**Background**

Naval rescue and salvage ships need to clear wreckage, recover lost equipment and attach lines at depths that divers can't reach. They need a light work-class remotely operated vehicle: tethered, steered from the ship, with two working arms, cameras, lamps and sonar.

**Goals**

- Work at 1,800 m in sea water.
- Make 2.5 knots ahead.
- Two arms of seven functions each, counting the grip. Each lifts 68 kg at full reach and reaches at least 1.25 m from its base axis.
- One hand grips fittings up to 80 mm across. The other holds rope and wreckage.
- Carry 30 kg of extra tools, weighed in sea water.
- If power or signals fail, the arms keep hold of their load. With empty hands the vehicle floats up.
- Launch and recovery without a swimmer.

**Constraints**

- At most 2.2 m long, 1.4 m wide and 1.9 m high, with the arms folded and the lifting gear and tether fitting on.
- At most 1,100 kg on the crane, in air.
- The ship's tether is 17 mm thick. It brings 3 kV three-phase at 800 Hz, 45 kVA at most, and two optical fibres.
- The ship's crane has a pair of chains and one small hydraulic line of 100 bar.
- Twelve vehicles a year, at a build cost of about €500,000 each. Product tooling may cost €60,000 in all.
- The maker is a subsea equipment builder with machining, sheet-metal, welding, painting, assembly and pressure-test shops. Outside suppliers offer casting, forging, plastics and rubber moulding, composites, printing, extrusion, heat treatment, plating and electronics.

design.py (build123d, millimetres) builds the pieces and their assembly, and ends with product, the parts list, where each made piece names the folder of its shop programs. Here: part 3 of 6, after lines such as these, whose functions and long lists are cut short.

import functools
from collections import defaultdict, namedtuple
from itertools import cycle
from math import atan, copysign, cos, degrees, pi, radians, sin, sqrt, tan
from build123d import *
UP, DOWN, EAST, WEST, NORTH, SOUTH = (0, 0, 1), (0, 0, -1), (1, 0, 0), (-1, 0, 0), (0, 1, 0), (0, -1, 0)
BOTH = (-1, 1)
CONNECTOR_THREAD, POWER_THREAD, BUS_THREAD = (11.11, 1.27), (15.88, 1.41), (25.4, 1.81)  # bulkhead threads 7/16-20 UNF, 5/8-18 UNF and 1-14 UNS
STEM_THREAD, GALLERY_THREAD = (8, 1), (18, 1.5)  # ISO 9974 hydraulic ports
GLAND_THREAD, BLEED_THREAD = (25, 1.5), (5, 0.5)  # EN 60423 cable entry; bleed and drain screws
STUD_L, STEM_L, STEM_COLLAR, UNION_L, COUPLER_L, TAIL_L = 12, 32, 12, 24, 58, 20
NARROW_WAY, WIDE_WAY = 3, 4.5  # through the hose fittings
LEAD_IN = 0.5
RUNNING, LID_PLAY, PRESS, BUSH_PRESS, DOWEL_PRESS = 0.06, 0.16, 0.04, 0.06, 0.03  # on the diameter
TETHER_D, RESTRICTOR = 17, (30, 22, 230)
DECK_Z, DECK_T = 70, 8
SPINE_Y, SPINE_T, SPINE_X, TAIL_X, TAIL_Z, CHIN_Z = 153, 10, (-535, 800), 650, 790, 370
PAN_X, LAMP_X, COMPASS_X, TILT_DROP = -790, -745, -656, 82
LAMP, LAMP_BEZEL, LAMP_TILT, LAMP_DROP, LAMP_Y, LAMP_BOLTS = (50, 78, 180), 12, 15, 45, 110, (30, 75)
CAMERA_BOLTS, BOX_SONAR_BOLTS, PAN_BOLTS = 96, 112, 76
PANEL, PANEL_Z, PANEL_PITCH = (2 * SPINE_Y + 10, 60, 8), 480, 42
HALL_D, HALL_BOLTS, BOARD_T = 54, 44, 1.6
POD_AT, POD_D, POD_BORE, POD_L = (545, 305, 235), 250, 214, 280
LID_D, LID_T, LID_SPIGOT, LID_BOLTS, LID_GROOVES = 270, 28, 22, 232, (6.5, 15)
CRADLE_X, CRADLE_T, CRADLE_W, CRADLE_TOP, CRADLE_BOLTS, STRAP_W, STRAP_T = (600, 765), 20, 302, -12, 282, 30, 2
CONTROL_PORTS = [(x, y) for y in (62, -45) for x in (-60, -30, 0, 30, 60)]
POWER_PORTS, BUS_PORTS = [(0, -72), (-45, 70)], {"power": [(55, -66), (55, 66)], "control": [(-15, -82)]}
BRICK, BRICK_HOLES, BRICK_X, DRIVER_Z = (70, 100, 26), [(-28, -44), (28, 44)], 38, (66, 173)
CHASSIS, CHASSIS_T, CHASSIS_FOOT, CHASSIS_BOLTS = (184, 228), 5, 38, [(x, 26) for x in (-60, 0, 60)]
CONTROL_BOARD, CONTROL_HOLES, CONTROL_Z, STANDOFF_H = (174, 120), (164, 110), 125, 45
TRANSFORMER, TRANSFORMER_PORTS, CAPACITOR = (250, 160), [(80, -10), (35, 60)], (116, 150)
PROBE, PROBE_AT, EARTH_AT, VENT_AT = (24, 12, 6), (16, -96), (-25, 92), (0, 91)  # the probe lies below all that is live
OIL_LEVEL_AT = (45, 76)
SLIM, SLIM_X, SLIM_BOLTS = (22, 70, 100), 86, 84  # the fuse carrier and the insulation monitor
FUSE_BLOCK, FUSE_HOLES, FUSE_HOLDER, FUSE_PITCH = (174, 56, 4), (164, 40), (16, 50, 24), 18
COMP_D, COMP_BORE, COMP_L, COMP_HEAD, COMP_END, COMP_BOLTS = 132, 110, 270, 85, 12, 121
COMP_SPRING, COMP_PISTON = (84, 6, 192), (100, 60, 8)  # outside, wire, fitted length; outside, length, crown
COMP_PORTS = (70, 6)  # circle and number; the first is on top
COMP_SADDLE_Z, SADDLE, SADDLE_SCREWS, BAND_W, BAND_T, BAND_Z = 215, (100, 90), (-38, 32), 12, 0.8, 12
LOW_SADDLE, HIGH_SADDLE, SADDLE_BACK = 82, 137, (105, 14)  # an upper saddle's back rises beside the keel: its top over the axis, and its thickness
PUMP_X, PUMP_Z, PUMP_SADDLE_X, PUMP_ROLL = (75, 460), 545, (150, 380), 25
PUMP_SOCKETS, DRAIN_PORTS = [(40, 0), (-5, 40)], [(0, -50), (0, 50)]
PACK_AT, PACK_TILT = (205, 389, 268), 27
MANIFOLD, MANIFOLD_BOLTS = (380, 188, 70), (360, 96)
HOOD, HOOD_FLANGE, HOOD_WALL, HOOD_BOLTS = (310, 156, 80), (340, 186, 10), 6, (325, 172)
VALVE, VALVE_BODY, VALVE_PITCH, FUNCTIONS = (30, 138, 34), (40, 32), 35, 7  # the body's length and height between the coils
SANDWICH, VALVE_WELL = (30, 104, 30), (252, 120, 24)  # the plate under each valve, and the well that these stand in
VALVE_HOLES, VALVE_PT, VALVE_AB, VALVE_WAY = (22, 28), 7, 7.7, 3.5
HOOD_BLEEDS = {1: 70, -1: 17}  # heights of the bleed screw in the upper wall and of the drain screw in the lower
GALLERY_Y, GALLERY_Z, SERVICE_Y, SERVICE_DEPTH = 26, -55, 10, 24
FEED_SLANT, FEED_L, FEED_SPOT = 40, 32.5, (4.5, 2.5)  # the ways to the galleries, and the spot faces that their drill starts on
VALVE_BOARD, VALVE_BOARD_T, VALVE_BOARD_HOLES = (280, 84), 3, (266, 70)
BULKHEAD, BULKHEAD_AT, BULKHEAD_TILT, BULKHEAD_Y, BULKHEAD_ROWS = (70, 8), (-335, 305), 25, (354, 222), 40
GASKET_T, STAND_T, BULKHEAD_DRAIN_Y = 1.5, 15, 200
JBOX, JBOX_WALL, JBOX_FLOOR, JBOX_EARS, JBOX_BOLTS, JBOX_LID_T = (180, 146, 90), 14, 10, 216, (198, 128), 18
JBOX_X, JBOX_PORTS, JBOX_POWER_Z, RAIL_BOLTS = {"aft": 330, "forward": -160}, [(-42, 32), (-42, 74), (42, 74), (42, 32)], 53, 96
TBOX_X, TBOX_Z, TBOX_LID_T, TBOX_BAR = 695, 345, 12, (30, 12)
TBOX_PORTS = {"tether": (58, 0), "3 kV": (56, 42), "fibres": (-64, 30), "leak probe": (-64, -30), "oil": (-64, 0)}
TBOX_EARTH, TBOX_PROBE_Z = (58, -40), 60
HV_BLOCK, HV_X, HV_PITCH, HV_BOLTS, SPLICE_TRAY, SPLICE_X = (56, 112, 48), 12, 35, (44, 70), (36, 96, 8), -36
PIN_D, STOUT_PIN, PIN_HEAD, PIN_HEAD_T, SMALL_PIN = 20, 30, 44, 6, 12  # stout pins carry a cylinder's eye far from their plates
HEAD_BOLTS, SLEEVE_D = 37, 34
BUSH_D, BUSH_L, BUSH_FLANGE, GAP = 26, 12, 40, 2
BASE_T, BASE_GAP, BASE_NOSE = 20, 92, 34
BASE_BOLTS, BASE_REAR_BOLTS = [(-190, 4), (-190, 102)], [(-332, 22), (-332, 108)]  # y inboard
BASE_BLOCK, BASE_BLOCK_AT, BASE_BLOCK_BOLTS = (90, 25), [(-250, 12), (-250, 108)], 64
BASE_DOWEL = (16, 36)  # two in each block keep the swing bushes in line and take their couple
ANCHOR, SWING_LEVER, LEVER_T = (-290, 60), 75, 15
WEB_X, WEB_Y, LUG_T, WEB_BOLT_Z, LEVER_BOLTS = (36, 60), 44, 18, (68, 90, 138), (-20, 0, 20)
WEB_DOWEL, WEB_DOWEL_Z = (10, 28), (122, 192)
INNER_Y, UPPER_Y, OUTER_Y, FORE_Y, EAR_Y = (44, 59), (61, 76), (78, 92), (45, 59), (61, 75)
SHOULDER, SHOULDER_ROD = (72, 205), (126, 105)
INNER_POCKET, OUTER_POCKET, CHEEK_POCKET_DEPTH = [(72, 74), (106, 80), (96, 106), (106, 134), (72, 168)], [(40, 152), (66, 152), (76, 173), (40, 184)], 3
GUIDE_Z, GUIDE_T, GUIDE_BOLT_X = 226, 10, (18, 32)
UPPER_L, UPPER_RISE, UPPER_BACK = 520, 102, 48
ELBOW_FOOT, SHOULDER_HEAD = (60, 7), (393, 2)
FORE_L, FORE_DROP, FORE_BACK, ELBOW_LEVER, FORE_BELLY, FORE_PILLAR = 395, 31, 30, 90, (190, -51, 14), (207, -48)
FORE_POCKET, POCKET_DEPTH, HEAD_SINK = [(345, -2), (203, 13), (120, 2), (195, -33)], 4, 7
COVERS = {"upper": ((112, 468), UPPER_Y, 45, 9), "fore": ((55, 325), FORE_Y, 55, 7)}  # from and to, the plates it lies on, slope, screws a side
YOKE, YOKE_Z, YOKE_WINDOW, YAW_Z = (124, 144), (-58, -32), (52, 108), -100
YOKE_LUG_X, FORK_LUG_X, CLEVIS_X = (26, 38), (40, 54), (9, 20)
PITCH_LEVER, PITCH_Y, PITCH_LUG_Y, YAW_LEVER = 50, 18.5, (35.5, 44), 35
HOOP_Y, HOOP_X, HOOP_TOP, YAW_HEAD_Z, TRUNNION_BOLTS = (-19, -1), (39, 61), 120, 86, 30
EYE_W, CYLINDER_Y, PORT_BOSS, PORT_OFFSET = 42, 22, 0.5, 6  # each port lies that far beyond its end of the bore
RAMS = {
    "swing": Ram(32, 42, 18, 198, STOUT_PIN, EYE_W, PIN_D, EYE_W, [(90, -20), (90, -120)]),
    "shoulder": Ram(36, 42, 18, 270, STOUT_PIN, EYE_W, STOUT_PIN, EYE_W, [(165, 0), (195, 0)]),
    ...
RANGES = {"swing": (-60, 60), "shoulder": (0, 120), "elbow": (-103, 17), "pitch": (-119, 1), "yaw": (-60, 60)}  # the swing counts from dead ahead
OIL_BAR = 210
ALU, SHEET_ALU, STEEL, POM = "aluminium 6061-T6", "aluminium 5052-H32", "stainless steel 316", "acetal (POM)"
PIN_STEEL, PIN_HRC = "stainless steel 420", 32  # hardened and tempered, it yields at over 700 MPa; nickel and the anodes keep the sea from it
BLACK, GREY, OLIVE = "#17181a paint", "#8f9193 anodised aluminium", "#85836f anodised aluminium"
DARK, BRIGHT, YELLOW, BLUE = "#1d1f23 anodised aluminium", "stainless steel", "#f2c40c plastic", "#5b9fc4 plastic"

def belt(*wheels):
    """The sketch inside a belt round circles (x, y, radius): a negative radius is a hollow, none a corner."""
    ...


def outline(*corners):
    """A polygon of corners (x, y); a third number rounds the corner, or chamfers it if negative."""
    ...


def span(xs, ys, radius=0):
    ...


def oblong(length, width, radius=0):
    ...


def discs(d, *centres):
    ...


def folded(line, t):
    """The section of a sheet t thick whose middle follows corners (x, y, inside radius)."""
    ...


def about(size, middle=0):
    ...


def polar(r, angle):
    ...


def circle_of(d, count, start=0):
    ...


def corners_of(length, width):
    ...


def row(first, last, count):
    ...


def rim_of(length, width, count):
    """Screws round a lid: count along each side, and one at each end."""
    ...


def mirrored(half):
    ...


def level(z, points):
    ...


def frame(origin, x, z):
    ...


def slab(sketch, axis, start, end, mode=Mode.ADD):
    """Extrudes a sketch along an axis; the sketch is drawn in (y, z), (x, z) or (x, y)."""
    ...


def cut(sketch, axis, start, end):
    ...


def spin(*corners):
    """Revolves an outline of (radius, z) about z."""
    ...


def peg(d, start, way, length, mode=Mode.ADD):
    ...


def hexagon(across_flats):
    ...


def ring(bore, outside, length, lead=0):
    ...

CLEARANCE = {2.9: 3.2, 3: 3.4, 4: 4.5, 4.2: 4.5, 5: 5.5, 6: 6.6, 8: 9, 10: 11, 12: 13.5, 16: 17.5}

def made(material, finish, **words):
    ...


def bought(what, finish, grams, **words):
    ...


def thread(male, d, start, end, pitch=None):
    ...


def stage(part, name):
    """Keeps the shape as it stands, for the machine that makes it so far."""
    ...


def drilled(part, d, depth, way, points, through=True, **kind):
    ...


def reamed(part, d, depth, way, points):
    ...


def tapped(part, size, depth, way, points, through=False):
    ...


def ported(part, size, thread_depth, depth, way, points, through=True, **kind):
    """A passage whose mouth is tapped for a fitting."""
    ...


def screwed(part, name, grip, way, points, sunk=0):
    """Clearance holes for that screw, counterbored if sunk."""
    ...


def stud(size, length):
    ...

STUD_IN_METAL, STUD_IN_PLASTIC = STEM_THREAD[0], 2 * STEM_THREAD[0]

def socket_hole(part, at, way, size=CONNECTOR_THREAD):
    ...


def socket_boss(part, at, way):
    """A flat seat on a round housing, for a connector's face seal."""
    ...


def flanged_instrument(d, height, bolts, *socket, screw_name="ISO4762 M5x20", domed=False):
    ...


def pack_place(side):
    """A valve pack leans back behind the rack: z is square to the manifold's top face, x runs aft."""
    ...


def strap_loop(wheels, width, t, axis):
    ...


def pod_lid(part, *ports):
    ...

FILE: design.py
@made(ALU, DARK)
def make_control_lid():
    with BuildPart() as part:
        pod_lid(part, (CONNECTOR_THREAD, CONTROL_PORTS), (BUS_THREAD, BUS_PORTS["control"]))
        tapped(part, 6, 14, DOWN, level(LID_SPIGOT, CHASSIS_BOLTS))
        ported(part, BLEED_THREAD, 10, LID_T + LID_SPIGOT, UP, [(*OIL_LEVEL_AT, -LID_T)])
    return part.part


CHASSIS_LINE = [(0, CHASSIS[1]), (0, CHASSIS_T / 2, 1.5 * CHASSIS_T), (CHASSIS_FOOT, CHASSIS_T / 2)]
CONTROL_TIER, FUSE_TIER = (frame((0, s * CHASSIS_T / 2, CONTROL_Z), EAST, (0, s, 0)) for s in (1, -1))
DRIVERS = [frame((s * BRICK_X, face * CHASSIS_T / 2, z), (-face, 0, 0), (0, face, 0)) for face in (1, -1) for s in BOTH for z in DRIVER_Z]


@made(SHEET_ALU, "aluminium")
def make_chassis():
    with BuildPart() as part:
        slab(folded(CHASSIS_LINE, CHASSIS_T), "x", *about(CHASSIS[0]))
        screwed(part, "ISO4762 M6x16", CHASSIS_T, DOWN, level(CHASSIS_T, CHASSIS_BOLTS))
        spots = [(at * Pos(*p)).position for at in DRIVERS for p in BRICK_HOLES]
        tapped(part, 4, CHASSIS_T, SOUTH, [(p.X, CHASSIS_T / 2, p.Z) for p in spots], through=True)
        tapped(part, 3, CHASSIS_T, SOUTH, [(x, CHASSIS_T / 2, CONTROL_Z + z) for x, z in corners_of(*CONTROL_HOLES) + corners_of(*FUSE_HOLES)], through=True)
    return part.part


def brick():
    with BuildPart() as part:
        slab(oblong(*BRICK[:2], 3), "z", 0, BRICK[2])
        screwed(part, "ISO4762 M4x30", BRICK[2], DOWN, level(BRICK[2], BRICK_HOLES))
    return part.part


@bought("brushless motor driver module, 600 V 10 A, CAN and enable input, lets the motor coast", "#30343a plastic", 330)
def make_motor_driver():
    return brick()


@bought("three-phase rectifier module with fuse, 1200 V 100 A", "#30343a plastic", 380)
def make_rectifier():
    return brick()


@bought("DC converter module, 540 V to 24 V 600 W", "#30343a plastic", 360)
def make_converter():
    return brick()


def slim_module():
    with BuildPart() as part:
        slab(oblong(14, SLIM_BOLTS + 12, 3), "z", 0, 5)
        slab(oblong(*SLIM[:2], 2), "z", 0, SLIM[2])
        screwed(part, "ISO7380 M4x12", 5, DOWN, [(0, y, 5) for y in about(SLIM_BOLTS)])
    return part.part


@bought("fuse carrier with four links 10 x 38, 1000 V DC: two of 16 A for the pump, two of 4 A for the converter", "#8f9193 plastic", 140)
def make_fuse_carrier():
    return slim_module()


@bought("insulation monitor for unearthed 400 V AC and 540 V DC, warns at 200 kilohm, trips at 50, 24 V 2 W", "#8f9193 plastic", 150)
def make_insulation_monitor():
    return slim_module()


FUSE_X = row(*about((len(DRIVERS) - 1) * FUSE_PITCH), len(DRIVERS))


@bought("eight-way fuse block with common feed and sealed links 10 x 38 for use in oil, 1000 V DC 12 A", "#8f9193 plastic", 260)
def make_fuse_block():
    with BuildPart() as part:
        slab(oblong(*FUSE_BLOCK[:2], 3), "z", 0, FUSE_BLOCK[2])
        for x in FUSE_X:
            slab(span(about(FUSE_HOLDER[0], x), about(FUSE_HOLDER[1]), 2), "z", FUSE_BLOCK[2], FUSE_HOLDER[2])
        screwed(part, "ISO4762 M3x10", FUSE_BLOCK[2], DOWN, level(FUSE_BLOCK[2], corners_of(*FUSE_HOLES)))
    return part.part


@bought("potted pressure-tolerant three-phase transformer, 3 kV to 400 V, 800 Hz, 45 kVA", "#5a3a28 plastic", 48000)
def make_transformer():  # hangs forward on the keel line, so that the vehicle floats level
    with BuildPart() as part:
        spin((0, 0), (TRANSFORMER[0] / 2, 0, 10), (TRANSFORMER[0] / 2, TRANSFORMER[1], 20), (0, TRANSFORMER[1]))
        screwed(part, "ISO4762 M16x180", TRANSFORMER[1], DOWN, [(0, 0, TRANSFORMER[1])])
        for port in TRANSFORMER_PORTS:
            socket_hole(part, (*port, TRANSFORMER[1]), DOWN, BUS_THREAD)
    return part.part


@bought("DC-link film capacitor 900 V 1000 uF with bleeder, M12 stud", "aluminium", 1800, threads=[thread(True, 12, (0, 0, 0), (0, 0, -16))])
def make_link_capacitor():
    with BuildPart() as part:
        spin((0, -16), (6, -16, -1), (6, 0), (CAPACITOR[0] / 2, 0, 3), (CAPACITOR[0] / 2, CAPACITOR[1], 3), (0, CAPACITOR[1]))
    return part.part


@bought("leak probe with two electrodes", "#b3202a plastic", 3)
def make_leak_probe():
    with BuildPart() as part:
        slab(oblong(*PROBE[:2], 2), "z", 0, PROBE[2])
    return part.part


def circuit_board(size, holes, thick, screw_name):
    with BuildPart() as part:
        slab(oblong(*size, 4), "z", 0, thick)
        screwed(part, screw_name, thick, DOWN, level(thick, corners_of(*holes)))
    return part.part


@made("FR4", "green plastic")
def make_control_board():
    return circuit_board(CONTROL_BOARD, CONTROL_HOLES, BOARD_T, "ISO4762 M3x6")


@made(ALU, BLACK)
def make_pod_cradle():
    deck = DECK_Z - POD_AT[2]
    with BuildPart() as part:
        slab(outline((-CRADLE_W / 2, CRADLE_TOP), (-CRADLE_W / 2, -70, 60), (-95, deck), (95, deck), (CRADLE_W / 2, -70, 60), (CRADLE_W / 2, CRADLE_TOP)), "z",
             0, CRADLE_T)
        cut(discs(POD_D), "z", 0, CRADLE_T)
        tapped(part, 8, 20, SOUTH, [(x, CRADLE_TOP, CRADLE_T / 2) for x in about(CRADLE_BOLTS)])
    return part.part


STRAP_FOOT, STRAP_R = CRADLE_TOP + 1 + STRAP_T / 2, (POD_D + STRAP_T) / 2
STRAP_HALF = [(CRADLE_W / 2, STRAP_FOOT), (STRAP_R, STRAP_FOOT, STRAP_T), (STRAP_R, STRAP_R, POD_D / 2 - 1.5)]
STRAP_LINE = [(-p[0], *p[1:]) for p in STRAP_HALF] + STRAP_HALF[::-1]


@made(STEEL, BLACK)
def make_pod_strap():
    with BuildPart() as part:
        slab(folded(STRAP_LINE, STRAP_T), "x", *about(STRAP_W))
        screwed(part, "ISO4762 M8x20", STRAP_T, DOWN, [(0, y, STRAP_FOOT + STRAP_T / 2) for y in about(CRADLE_BOLTS)])
    return part.part


# ---------------------------------------------------------------- compensators and oil supply

COMP_SLOT_W, COMP_SLOT_Z, SPRING_SEAT = 12, (30, 160), COMP_SPRING[0] + 0.6


@made(POM, "#202329 plastic")
def make_compensator_shell():
    with BuildPart() as part:
        spin((33, 0, -1), (COMP_D / 2, 0, -4), (COMP_D / 2, COMP_L, -LEAD_IN), (COMP_BORE / 2, COMP_L, -1), (COMP_BORE / 2, COMP_END + 6),
             (SPRING_SEAT / 2, COMP_END + 6, -1), (SPRING_SEAT / 2, COMP_END), (33, COMP_END))
        stage(part, "turned")
        for axis in "xy":
            cut(belt(*[(0, z, COMP_SLOT_W / 2) for z in COMP_SLOT_Z]), axis, *about(COMP_D))
        tapped(part, 5, 18, DOWN, level(COMP_L, circle_of(COMP_BOLTS, 4, 45)))
    return part.part

@made(POM, "#202329 plastic")
def make_compensator_head():
    with BuildPart() as part:
        spin((COMP_BORE / 2, 0, -1), (COMP_D / 2 + 2, 0, -1), (COMP_D / 2 + 2, COMP_HEAD, -2), (0, COMP_HEAD), (0, COMP_HEAD - STUD_IN_PLASTIC),
             (COMP_BORE / 2, COMP_HEAD - STUD_IN_PLASTIC))
        screwed(part, "ISO4762 M5x90", COMP_HEAD, DOWN, level(COMP_HEAD, circle_of(COMP_BOLTS, 4, 45)), sunk=12)
        tapped(part, STEM_THREAD, STUD_IN_PLASTIC, DOWN, level(COMP_HEAD, circle_of(*COMP_PORTS)), through=True)
    return part.part


@made(POM, "white plastic")
def make_compensator_piston():
    d, length, crown = COMP_PISTON
    with BuildPart() as part:
        spin((0, 0), (d / 2, 0, 3), (d / 2, -length, -1), (d / 2 - 6, -length, -1), (d / 2 - 6, -crown - 8), (SPRING_SEAT / 2, -crown - 6),
             (SPRING_SEAT / 2, -crown), (0, -crown))
    return part.part


@made("stainless steel 304", BRIGHT)
def make_compensator_spring():
    outside, wire, length = COMP_SPRING
    return ring(outside - 2 * wire, outside, length)


CROWN_Z = COMP_END + COMP_SPRING[2] + COMP_PISTON[2]


@bought("rolling diaphragm 110 x 100, NBR on fabric", "black rubber", 55, material="rubber NBR")
def make_rolling_diaphragm():
    wall, piston, crown = COMP_BORE / 2, COMP_PISTON[0] / 2, CROWN_Z - COMP_L
    with BuildPart() as part:
        spin((0, crown), (piston, crown), (piston, crown - 20, 2), (wall, crown - 20, 2), (wall, 0), (COMP_D / 2, 0), (COMP_D / 2, GASKET_T),
             (wall - 1, GASKET_T),
             (wall - 1, crown - 19, 1), (piston + 1, crown - 19, 1), (piston + 1, crown + 1), (0, crown + 1))
        drilled(part, CLEARANCE[5], GASKET_T, UP, level(0, circle_of(COMP_BOLTS, 4, 45)))
    return part.part


def saddle(height, name, backed=False):
    """Seats a cylinder whose axis is z; its foot is at y = -height, and two grooves there pass the bands."""
    lip = -48
    with BuildPart() as part:
        slab(span(about(SADDLE[0]), (-height, lip)), "z", *about(SADDLE[1]))
        cut(discs(COMP_D), "z", *about(SADDLE[1]))
        if backed:
            top, face = SADDLE[0] / 2, SADDLE_BACK[1] - height
            slab(outline((top - 1, -height), (SADDLE_BACK[0], -height), (SADDLE_BACK[0], face), (top, face, 11), (top, lip), (top - 1, lip)), "z", *about(SADDLE[1]))
            cut(span((top, top + 14), about(2 * BAND_Z + BAND_W + 16), 6.5), "y", -height, lip)
        for s in BOTH:
            cut(span((-height, 2 - height), about(BAND_W + 2, s * BAND_Z)), "x", *about(SADDLE[0]))
        screwed(part, name, height + lip, SOUTH, [(SADDLE_SCREWS[0], lip, s * SADDLE_SCREWS[1]) for s in BOTH], sunk=18)
    return part.part


@made(POM, "black plastic")
def make_low_saddle():
    return saddle(LOW_SADDLE, "ISO4762 M6x25")


@made(POM, "black plastic")
def make_upper_saddle():
    return saddle(LOW_SADDLE, "ISO4762 M6x25", backed=True)


@made(POM, "black plastic")
def make_high_saddle():
    return saddle(HIGH_SADDLE, "ISO4762 M6x80")


def band(height):
    loop = strap_loop([(0, 0, COMP_D / 2), *[(x, 2 - height, 0.05) for x in about(SADDLE[0])]], BAND_W, BAND_T, "z")
    with BuildPart() as part:
        add(loop)
        slab(span(about(18), (COMP_D / 2 + BAND_T / 4, COMP_D / 2 + 11)), "z", *about(BAND_W + 2))
        slab(hexagon(7).moved(Pos(COMP_D / 2 + 6, 0)), "x", 0, 17)
    return part.part


@bought("stainless worm-drive band clamp 12 x 520", BRIGHT, 45, material=STEEL, flexible=True)
def make_short_band():
    return band(LOW_SADDLE)


@bought("stainless worm-drive band clamp 12 x 630", BRIGHT, 55, material=STEEL, flexible=True)
def make_long_band():
    return band(HIGH_SADDLE)


PUMP_L = PUMP_X[1] - PUMP_X[0]


def oil_ports(part, head):
    """Suction at the nose, pressure or return under the head, and the fill at the tail; x is up."""
    tapped(part, GALLERY_THREAD, 14, UP, [(0, 0, -100)])
    tapped(part, GALLERY_THREAD, 14, EAST, [(-head, 0, -22)])
    tapped(part, STEM_THREAD, 10, DOWN, [(0, 0, PUMP_L)])


@bought("subsea hydraulic power unit: oil-filled 600 V 4 kW motor, driver with CAN and enable input, pressure-compensated piston pump, "
        "relief valve and normally open unloading valve, 210 bar 0 to 10 l/min", "#202329 paint", 22000)
def make_pump_unit():
    """The pump gives only what the valves draw. Without the enable line the motor stops and the pressure gallery is let down."""
    r = COMP_D / 2
    with BuildPart() as part:
        spin((0, -100), (28, -100, -3), (28, -45), (45, -45, -3), (45, 0), (r, 0, -4), (r, 170), (r - 2, 172), (r, 174), (r, PUMP_L, -4), (0, PUMP_L))
        oil_ports(part, 45)
        for port, size in zip(PUMP_SOCKETS, (POWER_THREAD, CONNECTOR_THREAD)):
            socket_hole(part, (*port, PUMP_L), DOWN, size)
    return part.part


@bought("compensated hydraulic reservoir 3 l, 0.7 bar over the sea, with return filter and two drain ports", "#202329 paint", 9000)
def make_reservoir():
    with BuildPart() as part:
        spin((0, -100), (38, -100, 12), (38, 0), (COMP_D / 2, 0, -4), (COMP_D / 2, PUMP_L, -4), (0, PUMP_L))
        oil_ports(part, 38)
        tapped(part, STEM_THREAD, 10, UP, level(0, DRAIN_PORTS))
    return part.part


@made(STEEL, BRIGHT)
def make_fill_panel():
    with BuildPart() as part:
        slab(oblong(*PANEL[:2], 5), "z", 0, PANEL[2])
        screwed(part, "ISO4762 M5x16", PANEL[2], DOWN, level(PANEL[2], corners_of(2 * SPINE_Y - SPINE_T, PANEL[1] - 24)))
        tapped(part, STEM_THREAD, PANEL[2], DOWN, [(x, 0, PANEL[2]) for x in row(*about(5 * PANEL_PITCH), 6)], through=True)
    return part.part


@bought("bulkhead quick coupling M8x1, self-sealing", BRIGHT, 45, threads=stud(STEM_THREAD, TAIL_L))
def make_quick_coupling():
    with BuildPart() as part:
        spin((0, -TAIL_L), (4, -TAIL_L), (4, 0), (7, 0), (7, 18), (5.5, 20), (7, 22), (6, 30), (0, 30))
        slab(hexagon(19), "z", 0, 10)
    return part.part


def hose_coupler(way):
    with BuildPart() as part:
        spin((0, -TAIL_L), (4, -TAIL_L), (4, 32), (4 + way / 2, 32), (4 + way / 2, COUPLER_L, -1), (0, COUPLER_L))
        for z in (0, 16):
            slab(hexagon(14), "z", z, z + 11)
        cut(discs(way), "z", -TAIL_L, COUPLER_L)
    return part.part


@bought("bulkhead hose coupler M8x1 with swivel nut and ferrule, DN3, 250 bar", BRIGHT, 40, threads=stud(STEM_THREAD, TAIL_L))
def make_hose_coupler():
    return hose_coupler(NARROW_WAY)


@bought("bulkhead hose coupler M8x1 with swivel nut and ferrule, for hose or tube of 8, 250 bar", BRIGHT, 40, threads=stud(STEM_THREAD, TAIL_L))
def make_wide_hose_coupler():
    return hose_coupler(WIDE_WAY)


@made(ALU, BLACK)
def make_hose_bulkhead():
    with BuildPart() as part:
        slab(span(about(BULKHEAD[0]), (SPINE_Y, BULKHEAD_Y[0] + 16)), "z", *about(BULKHEAD[1]))
        ways = [(x, y) for y in row(*BULKHEAD_Y, FUNCTIONS) for x in about(BULKHEAD_ROWS)] + [(0, BULKHEAD_DRAIN_Y)]
        tapped(part, STEM_THREAD, BULKHEAD[1], DOWN, level(BULKHEAD[1] / 2, ways), through=True)
    return part.part


# ---------------------------------------------------------------- valve packs and junction boxes

VALVE_X = row(*about((FUNCTIONS - 1) * VALVE_PITCH), FUNCTIONS)
HOOD_SCREWS, JBOX_SCREWS = rim_of(*HOOD_BOLTS, 6), rim_of(JBOX[0] - JBOX_WALL, JBOX[1] - JBOX_WALL, 3)
PACK_SOCKET_X, VALVE_Z = VALVE_BOARD_HOLES[0] / 2 + 2, SANDWICH[2] - VALVE_WELL[2]
FIRST_ROLL_WAY = {"port": 8, "starboard": 6}  # where the roll motor's wide lines begin, in the rows of the manifold and the bulkhead
GASKET_FITTED = 0.8 * GASKET_T


@made(ALU, OLIVE)
def make_manifold():
    """Pressure and tank galleries run its length, with a slanted way to each valve; the service ports go through to the back."""
    (length, width, thick), floor = MANIFOLD, -VALVE_WELL[2]
    with BuildPart() as part:
        slab(oblong(length, width, 5), "z", -thick, 0)
        cut(oblong(*VALVE_WELL[:2], 11), "z", floor, 0)
        screwed(part, "ISO4762 M8x80", thick, DOWN, level(0, corners_of(*MANIFOLD_BOLTS)), sunk=9)
        tapped(part, 6, 12, DOWN, level(0, HOOD_SCREWS))
        tapped(part, 4, 9.5, DOWN, [(at + x, y, floor) for at in VALVE_X for x, y in corners_of(*VALVE_HOLES)])
        tapped(part, 3, 8, DOWN, level(0, corners_of(*VALVE_BOARD_HOLES)))
        for s in BOTH:
            way, mouths = Vector(DOWN).rotate(Axis.X, s * FEED_SLANT), [Vector(x + s * VALVE_PT, 0, floor) for x in VALVE_X]
            drilled(part, FEED_SPOT[0], 2 * FEED_SPOT[1], way, [mouth - way * FEED_SPOT[1] for mouth in mouths], through=False, flat=True)
            drilled(part, VALVE_WAY, FEED_L, way, [mouth + way * FEED_SPOT[1] for mouth in mouths], through=False)
        drilled(part, VALVE_WAY, thick + floor - SERVICE_DEPTH + 3, DOWN, [(x, s * VALVE_AB, floor) for x in VALVE_X for s in BOTH], through=False)
        ported(part, STEM_THREAD, 10, SERVICE_DEPTH, UP, [(x, s * SERVICE_Y, -thick) for x in VALVE_X for s in BOTH], through=False, flat=True)
        ported(part, STEM_THREAD, 10, thick, UP, [(-PACK_SOCKET_X, 0, -thick)])
        ported(part, CONNECTOR_THREAD, STUD_L + 2, thick, UP, [(PACK_SOCKET_X, 0, -thick)])
        for end in BOTH:
            ported(part, GALLERY_THREAD, 14, length / 2, (-end, 0, 0), [(end * length / 2, s * GALLERY_Y, GALLERY_Z) for s in BOTH])
    return part.part


@made(ALU, BLACK)
def make_pack_stand():
    """Drawn in (outboard, up)."""
    def on_back(across):
        point = (pack_place(1) * Pos(0, across, -MANIFOLD[2])).position
        return point.Y, point.Z

    low, high = sorted((on_back(y) for y in about(MANIFOLD_BOLTS[1] + 24)), reverse=True)
    with BuildPart() as part:
        slab(outline(low, high, (high[0] - 24, high[1] - 12, 10), (high[0] - 24, DECK_Z), (low[0], DECK_Z)), "z", *about(STAND_T))
        tapped(part, 8, 22, (*polar(-1, PACK_TILT), 0), level(0, [on_back(y) for y in about(MANIFOLD_BOLTS[1])]))
    return part.part


HOOD_ROOM = (HOOD[0] - 2 * HOOD_WALL, HOOD[1] - 2 * HOOD_WALL, 12)
JBOX_ROOM = (JBOX[0] - 2 * JBOX_WALL, JBOX[1] - 2 * JBOX_WALL, 12)


@made(ALU, "#a3a39b anodised aluminium")
def make_valve_hood():
    with BuildPart() as part:
        slab(oblong(*HOOD_FLANGE[:2], 5), "z", 0, HOOD_FLANGE[2])
        slab(oblong(*HOOD[:2], 6), "z", 0, HOOD[2])
        cut(oblong(*HOOD_ROOM), "z", 0, HOOD[2] - HOOD_WALL)
        screwed(part, "ISO4762 M6x20", HOOD_FLANGE[2], DOWN, level(HOOD_FLANGE[2], HOOD_SCREWS))
        for s, z in HOOD_BLEEDS.items():
            tapped(part, BLEED_THREAD, HOOD_WALL, (0, -s, 0), [(0, s * HOOD[1] / 2, z)], through=True)
    return part.part


def gasket(size, room, d, holes):
    with BuildPart() as part:
        slab(oblong(*size[:2], 5), "z", 0, GASKET_T)
        cut(oblong(*room), "z", 0, GASKET_T)
        drilled(part, CLEARANCE[d], GASKET_T, DOWN, level(GASKET_T, holes))
    return part.part


@made("rubber NBR", "black rubber")
def make_hood_gasket():
    return gasket(HOOD_FLANGE, HOOD_ROOM, 6, HOOD_SCREWS)


VALVE_PORTS = [*circle_of(2 * VALVE_PT, 2), *circle_of(2 * VALVE_AB, 2, 90)]


@bought("miniature proportional 4/3 solenoid valve NG3, A and B to tank at rest, 4 l/min, 24 V 12 W, 250 bar", "steel", 620)
def make_solenoid_valve():
    """Its spool meters the oil in and out alike, so that the supply raises no side of a cylinder over its own pressure.

    The board caps each coil's current for these l/min, out / in: swing 1.9 / 1.3, shoulder 3.5 / 2.6, elbow 2.9 / 2.2, pitch 1.3 / 1.0, yaw 0.9 / 0.8,
    jaw 0.8 / 0.7; roll 2.5.
    """
    with BuildPart() as part:
        slab(oblong(*VALVE[:2], 2), "z", 0, VALVE[2])
        cut(span(about(VALVE_BODY[0]), (VALVE_BODY[1], VALVE[2])), "x", *about(VALVE[0]))
        cut(discs(VALVE_WAY, *VALVE_PORTS), "z", 0, 5)
        screwed(part, "ISO4762 M4x70", VALVE_BODY[1], DOWN, level(VALVE_BODY[1], corners_of(*VALVE_HOLES)))
    return part.part


@bought(f"dual counterbalance valve, miniature sandwich plate NG3, pilot ratio 4 to 1, relieves A and B at {OIL_BAR} bar, 250 bar", "aluminium", 340)
def make_counterbalance_valve():
    """Holds the joint without current and keeps a load from running away. Only open hose lies between it and the cylinder."""
    with BuildPart() as part:
        slab(oblong(*SANDWICH[:2], 2), "z", 0, SANDWICH[2])
        cut(discs(VALVE_WAY, *VALVE_PORTS), "z", 0, SANDWICH[2])
        drilled(part, CLEARANCE[4], SANDWICH[2], UP, level(0, corners_of(*VALVE_HOLES)))
    return part.part


@made("FR4", "green plastic")
def make_valve_board():
    return circuit_board(VALVE_BOARD, VALVE_BOARD_HOLES, VALVE_BOARD_T, "ISO4762 M3x8")


RAIL_X, RAIL_H, MUX_X, BOX_EARTH_X, FIBRE_WAYS = -32, 38, 32, -60, {"aft": (0, 3), "forward": (7,)}
BOX_FLOOR_Z, TBOX_AT = JBOX_FLOOR + 2, frame((TBOX_X, 0, TBOX_Z), UP, EAST)
TBOX_PROBE = frame((-JBOX_ROOM[0] / 2, 0, TBOX_PROBE_Z), NORTH, EAST)  # lies on the bottom, where water gathers under the oil
TRAY_SCREWS = [(0, y) for y in about(SPLICE_TRAY[1] - 14)]


def oil_box(part, foot_screw, floor_threads):
    slab(oblong(JBOX_EARS, JBOX[1], 5), "z", 0, JBOX_FLOOR)
    slab(oblong(*JBOX[:2], 5), "z", 0, JBOX[2])
    cut(oblong(*JBOX_ROOM), "z", BOX_FLOOR_Z, JBOX[2])
    screwed(part, foot_screw, JBOX_FLOOR, DOWN, level(JBOX_FLOOR, corners_of(*JBOX_BOLTS)))
    tapped(part, 5, 14, DOWN, level(JBOX[2], JBOX_SCREWS))
    tapped(part, 4, 7, DOWN, level(BOX_FLOOR_Z, floor_threads))


@made(ALU, DARK)
def make_junction_box():
    """For 24 V and data alone. Its sockets stand far enough apart for fingers to turn their sleeves."""
    with BuildPart() as part:
        oil_box(part, "ISO4762 M6x16", [(BOX_EARTH_X, 0)] + [(RAIL_X, y) for y in about(RAIL_BOLTS)] + [(MUX_X + x, y) for x, y in BRICK_HOLES])
        for end in BOTH:
            for size, ports in ((CONNECTOR_THREAD, JBOX_PORTS), (POWER_THREAD, [(0, JBOX_POWER_Z)])):
                tapped(part, size, JBOX_WALL + 2, (-end, 0, 0), [(end * JBOX[0] / 2, y, z) for y, z in ports], through=True)
    return part.part


@made(ALU, DARK)
def make_termination_box():
    """Holds the tether's end and nothing else that is live; x is up."""
    with BuildPart() as part:
        oil_box(part, "ISO4762 M6x20", [TBOX_EARTH] + [(HV_X + x, y) for x, y in corners_of(*HV_BOLTS)] + [(SPLICE_X, y) for _, y in TRAY_SCREWS])
        ported(part, BLEED_THREAD, 10, JBOX_WALL, WEST, [(JBOX[0] / 2, 0, JBOX[2] / 2)])
        for size, port in zip((GLAND_THREAD, BUS_THREAD, CONNECTOR_THREAD, CONNECTOR_THREAD, STEM_THREAD), TBOX_PORTS.values()):
            tapped(part, size, BOX_FLOOR_Z, UP, [(*port, 0)], through=True)
    return part.part


@made(ALU, DARK)
def make_termination_lid():  # earthed through its screws
    with BuildPart() as part:
        slab(oblong(*JBOX[:2], 5), "z", 0, TBOX_LID_T)
        screwed(part, "ISO4762 M5x25", TBOX_LID_T, DOWN, level(TBOX_LID_T, JBOX_SCREWS))
    return part.part


@bought(f"stainless cable gland M25x1.5 with O-ring, oil-tight on a cable of {TETHER_D}", BRIGHT, 140, threads=stud(GLAND_THREAD, STUD_L))
def make_tether_gland():
    with BuildPart() as part:
        spin((0, -STUD_L), (GLAND_THREAD[0] / 2, -STUD_L), (GLAND_THREAD[0] / 2, 26), (11, 32), (0, 32))
        for zs in ((0, 6), (12, 26)):
            slab(hexagon(30), "z", *zs)
        cut(discs(TETHER_D), "z", -STUD_L, 32)
    return part.part


HV_STUD_Y, HV_STUD_H = row(-HV_PITCH, HV_PITCH, 3), 30


@bought("high-voltage barrier terminal block, three ways at 35, 6 kV 30 A, for use in oil", "#8a3b2a plastic", 210)
def make_barrier_block():
    with BuildPart() as part:
        slab(oblong(*HV_BLOCK[:2]), "z", 0, 5)
        for y in row(*about(3 * HV_PITCH), 4):
            slab(span(about(HV_BLOCK[0]), about(4, y)), "z", 5, HV_BLOCK[2])
        for d, height in ((22, HV_STUD_H - 8), (8, HV_STUD_H)):
            slab(discs(d, *[(0, y) for y in HV_STUD_Y]), "z", 5, height)
        screwed(part, "ISO7380 M4x10", 5, DOWN, level(5, corners_of(*HV_BOLTS)))
    return part.part


@bought("splice tray with cover for two fibres, for use in oil", "white plastic", 25)
def make_splice_tray():
    with BuildPart() as part:
        slab(oblong(*SPLICE_TRAY[:2], 8), "z", 0, 5)
        slab(oblong(SPLICE_TRAY[0], SPLICE_TRAY[1] - 28, 12), "z", 5, SPLICE_TRAY[2])
        screwed(part, "ISO7380 M4x10", 5, DOWN, level(5, TRAY_SCREWS))
    return part.part


@made("rubber NBR", "black rubber")
def make_box_gasket():
    return gasket(JBOX, JBOX_ROOM, 5, JBOX_SCREWS)


@made("acrylic", "clear")
def make_box_lid():
    with BuildPart() as part:
        slab(oblong(*JBOX[:2], 5), "z", 0, JBOX_LID_T)
        screwed(part, "ISO4762 M5x30", JBOX_LID_T, DOWN, level(JBOX_LID_T, JBOX_SCREWS))
        tapped(part, STEM_THREAD, JBOX_LID_T, DOWN, [(0, 0, JBOX_LID_T)], through=True)
        ported(part, BLEED_THREAD, 10, JBOX_LID_T, DOWN, [(BOX_EARTH_X, 0, JBOX_LID_T)])
    return part.part


@bought("double-deck terminal block rail for use in oil, 28 ways, 500 V 32 A, with fuses in the 24 V ways", "#7fa6d8 plastic", 160)
def make_terminal_rail():
    with BuildPart() as part:
        slab(oblong(35, RAIL_BOLTS + 14), "z", 0, 5)
        slab(outline((-20, 5), (20, 5), (20, RAIL_H, -8), (-20, RAIL_H, -8)), "y", *about(RAIL_BOLTS - 16))
        screwed(part, "ISO7380 M4x10", 5, DOWN, [(0, y, 5) for y in about(RAIL_BOLTS)])
    return part.part


@bought("pressure-tolerant fibre multiplexer module, 24 V 8 W", "#30343a plastic", 220)
def make_multiplexer():
    return brick()


# ---------------------------------------------------------------- cameras, lamps and sensors

PAN_TILT = "pan and tilt zoom camera with worm gear motors and encoders, 24 V 30 W"


@bought(PAN_TILT, BRIGHT, 900)
def make_pan_base():  # the floodlights stand fixed beside this unit, not on it
    with BuildPart() as part:
        spin((0, 0), (45, 0), (45, -22, -1), (15, -22), (15, -10), (20, -10), (20, -4), (0, -4))
        tapped(part, 6, 10, DOWN, level(0, circle_of(PAN_BOLTS, 4, 45)))
        socket_boss(part, (-45, 0, -11), EAST)
    return part.part


@bought(PAN_TILT, "#1b2030 paint", 1900)
def make_pan_fork():
    with BuildPart() as part:
        slab(outline((-42, -23), (42, -23), (42, -TILT_DROP - 34, 20), (-42, -TILT_DROP - 34, 20)), "y", *about(112))
        cut(span(about(90), (-2 * TILT_DROP, -30)), "y", *about(68.2))
        spin((0, -4.05), (19.95, -4.05), (19.95, -9.95), (14.95, -9.95), (14.95, -23), (0, -23))
        cut(discs(20.1, (0, -TILT_DROP)), "y", *about(96))
    return part.part


@bought(PAN_TILT, "#1b2030 paint", 1100)
def make_camera_head():
    with BuildPart() as part:
        peg(62, (-40, 0, 0), EAST, 80)
        peg(46, (40, 0, 0), WEST, 4, Mode.SUBTRACT)
        slab(discs(34), "y", *about(68))
        slab(discs(20), "y", *about(94))
    return part.part


@bought("imaging sonar 900 kHz on its pedestal, 24 V 20 W", "#8c8a86 paint", 1800)
def make_imaging_sonar():
    with BuildPart() as part:
        slab(belt(*[(0, y, 9) for y in about(BOX_SONAR_BOLTS)]), "z", 0, 6)
        spin((0, 0), (42, 0), (42, 10), (39, 10), (39, 14), (42, 14), (42, 20, -2), (30, 20), (30, 32), (0, 32))
        slab(span((-28, 46), about(96), 3), "z", 32, 96)
        cut(span(about(84), (38, 90), 4), "x", -28, -26)
        screwed(part, "ISO4762 M5x20", 6, DOWN, [(0, y, 6) for y in about(BOX_SONAR_BOLTS)])
        socket_hole(part, (25, -48, 64), NORTH)
    return part.part


@bought("inertial heading and depth sensor, 24 V 3 W", "#2d4f86 paint", 700)
def make_heading_sensor():
    return flanged_instrument(60, 95, CAMERA_BOLTS, (30, 0, 50), WEST, domed=True)


@bought("altimeter 500 kHz, 24 V 2 W", "black plastic", 1100)
def make_altimeter():
    return flanged_instrument(60, 150, CAMERA_BOLTS, (0, 30, 120), SOUTH, screw_name="ISO4762 M5x12")


@bought("low-light camera with foot, 24 V 4 W", "#1b1c20 paint", 1200)
def make_fixed_camera():
    with BuildPart() as part:
        slab(oblong(40, CAMERA_BOLTS + 16, 5), "z", 0, 6)
        slab(oblong(40, 30), "z", 6, 14)
        peg(70, (-60, 0, 44), EAST, 160)
        peg(50, (100, 0, 44), WEST, 5, Mode.SUBTRACT)
        screwed(part, "ISO4762 M5x20", 6, DOWN, [(0, y, 6) for y in about(CAMERA_BOLTS)])
        socket_hole(part, (-60, 0, 44), EAST)
    return part.part


FLOODLIGHT = "subsea LED floodlight, 24 V 80 W"


@bought(FLOODLIGHT, "#26272a paint", 1300)
def make_lamp_body():
    deep, wide, high = LAMP
    with BuildPart() as part:
        slab(oblong(wide, high, 10), "x", *about(deep))
        cut(oblong(wide + 2, high + 2) - oblong(wide - 2, high - 2, 9), "x", *about(1, deep / 2 - LAMP_BEZEL))
        cut(oblong(wide - 30, high - 36, 5), "x", deep / 2 - 6, deep / 2)
        slab(discs(6, *[(y, z) for z, y in rim_of(high - 14, wide - 14, 5)]), "x", deep / 2, deep / 2 + 3)
        for y in row(*about(wide - 30), 4):
            cut(span((-deep / 2, 10 - deep / 2), about(7, y)), "z", *about(high))
        for s in BOTH:
            tapped(part, 10, 16, (0, -s, 0), [(0, s * wide / 2, 0)])
        peg(22, (-deep / 2, 0, -50), EAST, 12)
        socket_hole(part, (-deep / 2, 0, -50), EAST)
    return part.part


@bought(FLOODLIGHT, "#e8ebee plastic", 100)
def make_lamp_lens():
    deep, wide, high = LAMP
    with BuildPart() as part:
        slab(oblong(wide - 30, high - 36, 5), "x", deep / 2 - 6, deep / 2 - 3)
        slab(discs(11, *[(y, z) for y in row(-14, 14, 3) for z in row(-60, 60, 8)]), "x", deep / 2 - 3, deep / 2 - 1)
    return part.part


BRACKET_T, BRACKET_W = 5, 50
BRACKET_LINE = [(LAMP_BOLTS[1] - 12, -BRACKET_T / 2), (LAMP_Y - BRACKET_T / 2, -BRACKET_T / 2, 1.5 * BRACKET_T), (LAMP_Y - BRACKET_T / 2, -LAMP_DROP - 20)]


@made(STEEL, BRIGHT)
def make_lamp_bracket():
    with BuildPart() as part:
        slab(folded(BRACKET_LINE, BRACKET_T), "x", *about(BRACKET_W))
        screwed(part, "ISO4762 M10x16", BRACKET_T, NORTH, [(0, LAMP_Y - BRACKET_T, -LAMP_DROP)])
        screwed(part, "ISO4762 M6x16", BRACKET_T, UP, [(x, LAMP_BOLTS[1], -BRACKET_T) for x in about(LAMP_BOLTS[0])])
    return part.part


# ---------------------------------------------------------------- arm: pins and cylinders

BASE_TOP = DECK_Z + 2 * BASE_T + BASE_GAP
SWING_Z = (DECK_Z + BASE_TOP) / 2
TURRET_Z = (DECK_Z - GAP - LUG_T, BASE_TOP + GAP + LUG_T)
LEVER_Z = about(EYE_W + 2 + LEVER_T, SWING_Z)
UPPER_AT = Pos(SHOULDER[0], 0, SHOULDER[1]) * Rot(0, -UPPER_RISE, 0)
FORE_AT = UPPER_AT * Pos(UPPER_L, 0, 0) * Rot(0, UPPER_RISE + FORE_DROP, 0)
WRIST_AT = FORE_AT * Pos(FORE_L, 0, 0) * Rot(0, -FORE_DROP, 0)
GRIPS = {"swing": TURRET_Z[1] - TURRET_Z[0], "lever": EYE_W + 2 + 2 * LEVER_T, "anchor": BASE_TOP - DECK_Z, "shoulder": 2 * OUTER_Y[1],
         "turret": 2 * INNER_Y[1], "upper": 2 * UPPER_Y[1], "elbow": 2 * UPPER_Y[1], "forearm": 2 * (FORE_Y[1] - HEAD_SINK), "wrist": 2 * FORK_LUG_X[1]}
SLEEVES = {"anchor": (BASE_GAP - EYE_W) / 2, "turret": INNER_Y[0] + CYLINDER_Y - EYE_W / 2, "long": UPPER_Y[0] + CYLINDER_Y - EYE_W / 2,
           "short": UPPER_Y[0] - CYLINDER_Y - EYE_W / 2, "wrist": FORE_Y[0] - PITCH_Y - RAMS["pitch"].foot_w / 2}  # the room that each fills
END_PLAY = 0.4


def spot(place, *point):
    return (place * Pos(*point)).position


# For each cylinder: its foot, its rod eye as drawn, and the axis about which that eye turns.
LINKAGES = {
    "swing": (Vector(*ANCHOR, SWING_Z), Vector(0, SWING_LEVER, SWING_Z), Axis.Z),
    "shoulder": (spot(UPPER_AT, SHOULDER_HEAD[0], CYLINDER_Y, SHOULDER_HEAD[1]), Vector(SHOULDER_ROD[0], CYLINDER_Y, SHOULDER_ROD[1]),
                 Axis(UPPER_AT.position, SOUTH)),
    "elbow": (spot(UPPER_AT, ELBOW_FOOT[0], -CYLINDER_Y, ELBOW_FOOT[1]), spot(FORE_AT, ELBOW_LEVER, -CYLINDER_Y, 0), Axis(FORE_AT.position, NORTH)),
    "pitch": (spot(FORE_AT, ELBOW_LEVER, PITCH_Y, 0), spot(WRIST_AT, -PITCH_LEVER, PITCH_Y, 0), Axis(WRIST_AT.position, NORTH)),
    "yaw": (spot(WRIST_AT, 0, sum(HOOP_Y) / 2, YAW_HEAD_Z), spot(WRIST_AT, 0, -YAW_LEVER, YAW_Z), Axis(spot(WRIST_AT, 0, 0, YAW_Z), EAST)),
}


def ram_length(joint, angle):
    foot, eye, axis = LINKAGES[joint]
    return (axis.position + (eye - axis.position).rotate(Axis((0, 0, 0), axis.direction), angle) - foot).length


def ram_limits(joint):
    return sorted(ram_length(joint, angle) for angle in RANGES[joint])


def ram_room(joint):
    """Where the bore begins and ends, and the piston's length: the stroke ends are the joint's stops."""
    ram, (shut, out) = RAMS[joint], ram_limits(joint)
    gland, piston = ram.barrel - ram.rod, ram.bore / 2
    return gland - piston - (out - shut), gland, piston


def ram_ports(joint, hand=1):
    """The seats of the two banjos: z out of the barrel, x along the hose."""
    ram, (floor, gland, _) = RAMS[joint], ram_room(joint)
    return [frame((*polar(ram.outside / 2 + PORT_BOSS, angle), z), UP, (*polar(1, angle), 0)) * Rot(0, 0, hand * tail)
            for (angle, tail), z in zip(ram.ports, (floor - PORT_OFFSET, gland + PORT_OFFSET))]


def ram_eye(pin, width, z):
    slab(discs(min(1.7 * pin, PIN_HEAD), (0, z)), "y", *about(width))
    cut(discs(pin + 0.04, (0, z)), "y", *about(width + 40))


def ram_barrel(joint):
    ram, (floor, gland, _) = RAMS[joint], ram_room(joint)
    neck = 0.6 * ram.foot_pin
    with BuildPart() as part:
        spin((0, neck), (ram.outside / 2, neck, -4), (ram.outside / 2, ram.barrel, -2), (ram.rod / 2 + 0.03, ram.barrel), (ram.rod / 2 + 0.03, gland),
             (ram.bore / 2, gland), (ram.bore / 2, floor), (0, floor))
        ram_eye(ram.foot_pin, ram.foot_w, 0)
        for seat, to_bore in zip(ram_ports(joint), (UP, DOWN)):
            inward = -Plane(seat).z_dir
            peg(STEM_COLLAR - 0.2, seat.position, inward, 3)
            tapped(part, STEM_THREAD, STUD_IN_METAL + 0.5, inward, [seat.position])
            peg(3, spot(seat, 0, 0, -STUD_IN_METAL - 1), to_bore, PORT_OFFSET + 1, Mode.SUBTRACT)
    return part.part


def ram_rod(joint):
    ram, (floor, _, piston) = RAMS[joint], ram_room(joint)
    end = floor - ram_limits(joint)[0]
    with BuildPart() as part:
        spin((0, end), (ram.bore / 2 - 0.03, end), (ram.bore / 2 - 0.03, end + piston), (ram.rod / 2, end + piston), (ram.rod / 2, -0.55 * ram.eye_pin),
             (0, -0.55 * ram.eye_pin))
        ram_eye(ram.eye_pin, ram.eye_w, 0)
    return part.part


def cylinder_part(joint, finish, grams):
    ram, (shut, out) = RAMS[joint], ram_limits(joint)
    return bought(f"double-acting subsea hydraulic cylinder {ram.bore}/{ram.rod} x {out - shut:.0f} with bushed eyes and ports M8x1, {OIL_BAR} bar", finish, grams)


@cylinder_part("swing", DARK, 620)
def make_swing_barrel():
    return ram_barrel("swing")


@cylinder_part("swing", "chrome", 610)
def make_swing_rod():
    return ram_rod("swing")


@cylinder_part("shoulder", DARK, 820)
def make_shoulder_barrel():
    return ram_barrel("shoulder")


@cylinder_part("shoulder", "chrome", 760)
def make_shoulder_rod():
    return ram_rod("shoulder")


@cylinder_part("elbow", DARK, 930)
def make_elbow_barrel():
    return ram_barrel("elbow")


@cylinder_part("elbow", "chrome", 800)
def make_elbow_rod():
    return ram_rod("elbow")


@cylinder_part("pitch", DARK, 360)
def make_pitch_barrel():
    return ram_barrel("pitch")


@cylinder_part("pitch", "chrome", 300)
def make_pitch_rod():
    return ram_rod("pitch")


@cylinder_part("yaw", DARK, 230)
def make_yaw_barrel():
    return ram_barrel("yaw")


@cylinder_part("yaw", "chrome", 160)
def make_yaw_rod():
    return ram_rod("yaw")


HEAD_SCREWS = circle_of(HEAD_BOLTS, 3)


def head_seat(at, way):
    return frame(at, UP if Vector(way).X else EAST, way)


def head_threads(part, at, way, through=False):
    """Three screws lock a pin's head to this face, so that it turns only in its bushes; the sea lubricates those."""
    tapped(part, 3, 7, -Vector(way), [spot(head_seat(at, way), *point) for point in HEAD_SCREWS], through)


def headed_pin(length, d=PIN_D):
    r = (d - RUNNING) / 2
    spin((0, PIN_HEAD_T), (PIN_HEAD / 2, PIN_HEAD_T, -LEAD_IN), (PIN_HEAD / 2, 0), (r, 0), (r, -length, -1), (0, -length))


def pivot_pin(kind, d=PIN_D):
    with BuildPart() as part:
        headed_pin(GRIPS[kind], d)
        tapped(part, 6, 12, UP, [(0, 0, -GRIPS[kind])])
        screwed(part, "ISO7380 M3x12", PIN_HEAD_T, DOWN, level(PIN_HEAD_T, HEAD_SCREWS))
    return part.part


@made(PIN_STEEL, BRIGHT)
def make_swing_pin():
    return pivot_pin("swing")


@made(PIN_STEEL, BRIGHT)
def make_lever_pin():
    return pivot_pin("lever")


@made(PIN_STEEL, BRIGHT)
def make_anchor_pin():
    return pivot_pin("anchor", STOUT_PIN)


@made(PIN_STEEL, BRIGHT)
def make_shoulder_pin():
    return pivot_pin("shoulder")


@made(PIN_STEEL, BRIGHT)
def make_turret_pin():
    return pivot_pin("turret", STOUT_PIN)


@made(PIN_STEEL, BRIGHT)
def make_upper_pin():
    return pivot_pin("upper", STOUT_PIN)


@made(PIN_STEEL, BRIGHT)
def make_elbow_pin():
    return pivot_pin("elbow")


@made(PIN_STEEL, BRIGHT)
def make_forearm_pin():
    return pivot_pin("forearm", STOUT_PIN)


@made(PIN_STEEL, BRIGHT)
def make_wrist_pin():
    return pivot_pin("wrist")


@made(PIN_STEEL, BRIGHT)
def make_trunnion():
    with BuildPart() as part:
        headed_pin(EAR_Y[1] - FORE_Y[0] - 1)
        screwed(part, "ISO10642 M4x16", PIN_HEAD_T, DOWN, level(PIN_HEAD_T, circle_of(TRUNNION_BOLTS, 2)))
        screwed(part, "ISO10642 M6x16", PIN_HEAD_T, DOWN, [(0, 0, PIN_HEAD_T)])  # keeps the puller's thread clean
        tapped(part, 6, 12, DOWN, [(0, 0, 0)])
    return part.part


@made(STEEL, BRIGHT)
def make_pin_cap():
    with BuildPart() as part:
        spin((0, 0), (PIN_HEAD / 2, 0), (PIN_HEAD / 2, PIN_HEAD_T, -1.5), (0, PIN_HEAD_T))
        screwed(part, "ISO10642 M6x16", PIN_HEAD_T, DOWN, [(0, 0, PIN_HEAD_T)])
    return part.part


@made("phosphor bronze", "bronze")
def make_pivot_bush():
    r, inside = (BUSH_D + BUSH_PRESS) / 2, (PIN_D + PRESS) / 2  # the bore closes to size as the bush goes in
    with BuildPart() as part:
        spin((inside, -BUSH_L, -LEAD_IN), (r, -BUSH_L, -LEAD_IN), (r, 0), (BUSH_FLANGE / 2, 0), (BUSH_FLANGE / 2, GAP - 0.1), (inside, GAP - 0.1, -LEAD_IN))
    return part.part


def sleeve(kind):
    return ring(STOUT_PIN + 0.2, SLEEVE_D, SLEEVES[kind] - END_PLAY, LEAD_IN)


@made(POM, "#8a8c8e plastic")
def make_anchor_sleeve():
    return sleeve("anchor")


@made(POM, "#8a8c8e plastic")
def make_turret_sleeve():
    return sleeve("turret")

@made(POM, "#8a8c8e plastic")
def make_long_sleeve():
    return sleeve("long")


@made(POM, "#8a8c8e plastic")
def make_short_sleeve():
    return sleeve("short")


@made(POM, "#8a8c8e plastic")
def make_wrist_sleeve():
    return sleeve("wrist")


# ---------------------------------------------------------------- arm: base and turret

BLOCK_SCREWS = [(x, y) for at, y in BASE_BLOCK_AT for x in about(BASE_BLOCK_BOLTS, at)]


def base_plate(part, *tail):
    slab(belt((0, 0, BASE_NOSE), (-190, 104, 22), *tail, (-180, 4, 20)), "z", *about(BASE_T))
    cut(outline((-50, -2, 9), (-155, 8, 9), (-155, 82, 9), (-50, 28, 9)), "z", *about(BASE_T))
    reamed(part, BUSH_D, BASE_T, DOWN, [(0, 0, BASE_T / 2)])
    reamed(part, STOUT_PIN, BASE_T, DOWN, level(BASE_T / 2, [ANCHOR]))
    reamed(part, BASE_DOWEL[0], BASE_T, DOWN, level(BASE_T / 2, BASE_BLOCK_AT))


@made(ALU, GREY)
def make_base_sole():
    with BuildPart() as part:
        base_plate(part, *[(x, y, 20) for x, y in BASE_REAR_BOLTS[::-1]])
        tapped(part, 12, BASE_T, DOWN, level(BASE_T / 2, BLOCK_SCREWS), through=True)
        drilled(part, CLEARANCE[12], BASE_T, DOWN, level(BASE_T / 2, BASE_BOLTS + BASE_REAR_BOLTS))
    return part.part


@made(ALU, GREY)
def make_base_top():
    with BuildPart() as part:
        base_plate(part, (*BLOCK_SCREWS[2], 17), (*ANCHOR, 28), (*BLOCK_SCREWS[0], 17))
        drilled(part, CLEARANCE[12], BASE_T, DOWN, level(BASE_T / 2, BLOCK_SCREWS))
        drilled(part, 20, BASE_T, DOWN, level(BASE_T / 2, BASE_BOLTS))
        for s in BOTH:  # the plate is turned over for the other arm
            head_threads(part, (*ANCHOR, s * BASE_T / 2), (0, 0, s))
    return part.part


@made(ALU, OLIVE)
def make_base_block():
    with BuildPart() as part:
        slab(span(about(BASE_BLOCK[0]), (0, BASE_GAP)), "y", *about(BASE_BLOCK[1]))
        drilled(part, CLEARANCE[12], BASE_GAP, DOWN, [(x, 0, BASE_GAP) for x in about(BASE_BLOCK_BOLTS)])
        reamed(part, BASE_DOWEL[0] - DOWEL_PRESS, BASE_GAP, DOWN, [(0, 0, BASE_GAP)])
    return part.part


@made(ALU, GREY)
def make_turret():
    with BuildPart() as part:
        slab(span(WEB_X, about(2 * WEB_Y)), "z", *TURRET_Z)
        for z in (TURRET_Z[0], TURRET_Z[1] - LUG_T):
            slab(belt((0, 0, BASE_NOSE), (WEB_X[0], -WEB_Y), (WEB_X[0], WEB_Y)), "z", z, z + LUG_T)
        reamed(part, PIN_D, GRIPS["swing"], DOWN, [(0, 0, TURRET_Z[1])])
        head_threads(part, (0, 0, TURRET_Z[1]), UP)
        reamed(part, WEB_DOWEL[0] - DOWEL_PRESS, 2 * WEB_Y, SOUTH, [(sum(WEB_X) / 2, WEB_Y, z) for z in WEB_DOWEL_Z])
        screwed(part, "ISO4762 M8x30", WEB_X[1] - WEB_X[0], WEST, [(WEB_X[1], y, z) for y in LEVER_BOLTS for z in LEVER_Z], sunk=9)
        for s in BOTH:
            tapped(part, 10, 18, (0, -s, 0), [(sum(WEB_X) / 2, s * WEB_Y, z) for z in WEB_BOLT_Z])
    return part.part


@made(ALU, GREY)
def make_swing_lever():
    with BuildPart() as part:
        slab(belt((0, 0, 28), (WEB_X[0], -30), (WEB_X[0], WEB_Y), (0, SWING_LEVER, 23)), "z", *about(LEVER_T))
        reamed(part, PIN_D, LEVER_T, DOWN, [(0, y, LEVER_T / 2) for y in (0, SWING_LEVER)])
        tapped(part, 8, 17, WEST, [(WEB_X[0], y, 0) for y in LEVER_BOLTS])
        for s in BOTH:
            head_threads(part, (0, SWING_LEVER, s * LEVER_T / 2), (0, 0, s))
    return part.part


def pocket(corners):
    return outline(*[(x, z, 4.5) for x, z in corners])


@made(ALU, GREY)
def make_inner_cheek():
    thick = INNER_Y[1] - INNER_Y[0]
    with BuildPart() as part:
        slab(belt((WEB_X[0], 54), (*SHOULDER_ROD, 32), (136, 172, -28), (*SHOULDER, 32), (WEB_X[0], SHOULDER[1])), "y", 0, thick)
        for ys in ((0, CHEEK_POCKET_DEPTH), (thick - CHEEK_POCKET_DEPTH, thick)):
            cut(pocket(INNER_POCKET), "y", *ys)
        for d, (x, z) in ((PIN_D, SHOULDER), (STOUT_PIN, SHOULDER_ROD)):
            reamed(part, d, thick, SOUTH, [(x, thick, z)])
        head_threads(part, (SHOULDER_ROD[0], thick, SHOULDER_ROD[1]), NORTH)
        reamed(part, WEB_DOWEL[0] + DOWEL_PRESS, thick, SOUTH, [(sum(WEB_X) / 2, thick, z) for z in WEB_DOWEL_Z])
        drilled(part, CLEARANCE[10], thick, SOUTH, [(sum(WEB_X) / 2, thick, z) for z in WEB_BOLT_Z])
    return part.part


def outer_cheek(side):
    face, way = side * OUTER_Y[1], (0, -side, 0)
    with BuildPart() as part:
        slab(belt((WEB_X[0], 56), (64, 56), (126, 122, -60), (*SHOULDER, 33), (38, GUIDE_Z + 7, -7), (10, GUIDE_Z), (10, BASE_TOP + 4),
                  (WEB_X[0] - 9, BASE_TOP - 5, -9)), "y", side * INNER_Y[1], face)
        cut(span((0, 130), (WEB_BOLT_Z[-1] + 12, 250)), "y", side * INNER_Y[1], side * OUTER_Y[0])
        cut(pocket(OUTER_POCKET), "y", face - side * CHEEK_POCKET_DEPTH, face)
        reamed(part, PIN_D, OUTER_Y[1] - OUTER_Y[0], way, [(SHOULDER[0], face, SHOULDER[1])])
        if side > 0:
            head_threads(part, (SHOULDER[0], face, SHOULDER[1]), NORTH)
        screwed(part, "ISO4762 M10x50", OUTER_Y[1] - INNER_Y[1], way, [(sum(WEB_X) / 2, face, z) for z in WEB_BOLT_Z], sunk=14)
        tapped(part, 6, 12, DOWN, [(x, side * sum(OUTER_Y) / 2, GUIDE_Z) for x in GUIDE_BOLT_X])
    return part.part


@made(ALU, GREY)
def make_left_cheek():
    return outer_cheek(1)


@made(ALU, GREY)
def make_right_cheek():
    return outer_cheek(-1)


@made(ALU, GREY)
def make_hose_guide():
    y, width = sum(OUTER_Y) / 2, OUTER_Y[1] - OUTER_Y[0]
    with BuildPart() as part:
        slab(folded(mirrored([(38, y), (-75, y, 70)]), width), "z", 0, GUIDE_T)
        screwed(part, "ISO4762 M6x20", GUIDE_T, DOWN, [(x, s * y, GUIDE_T) for x in GUIDE_BOLT_X for s in BOTH])
    return part.part


# ---------------------------------------------------------------- arm: upper arm and forearm

def back_holes(link):
    """Where the cover's screws lie, and between them the holes for hose ties."""
    (start, end), _, _, count = COVERS[link]
    places = row(start + 10, end - 10, 2 * count - 1)
    whole = [x for x in places if link == "fore" and abs(x - ELBOW_LEVER) < PIN_HEAD / 2]  # no notch over the cylinders' pin
    return [[x for x in places[first::2] if x not in whole] for first in (0, 1)]


def link_plate(part, link, side, shape, pockets, back):
    """A side plate with pockets in its outer face, the cover's threads in its back edge, and a row of holes for hose ties."""
    inner, face = (side * y for y in COVERS[link][1])
    slab(shape, "y", inner, face)
    for sketch, depth in pockets:
        cut(sketch, "y", face - side * depth, face)
    screws, ties = back_holes(link)
    tapped(part, 4, 10, DOWN, [(x, (inner + face) / 2, back) for x in screws])
    drilled(part, 4.5, abs(face - inner), (0, -side, 0), [(x, face, back - 9) for x in ties])
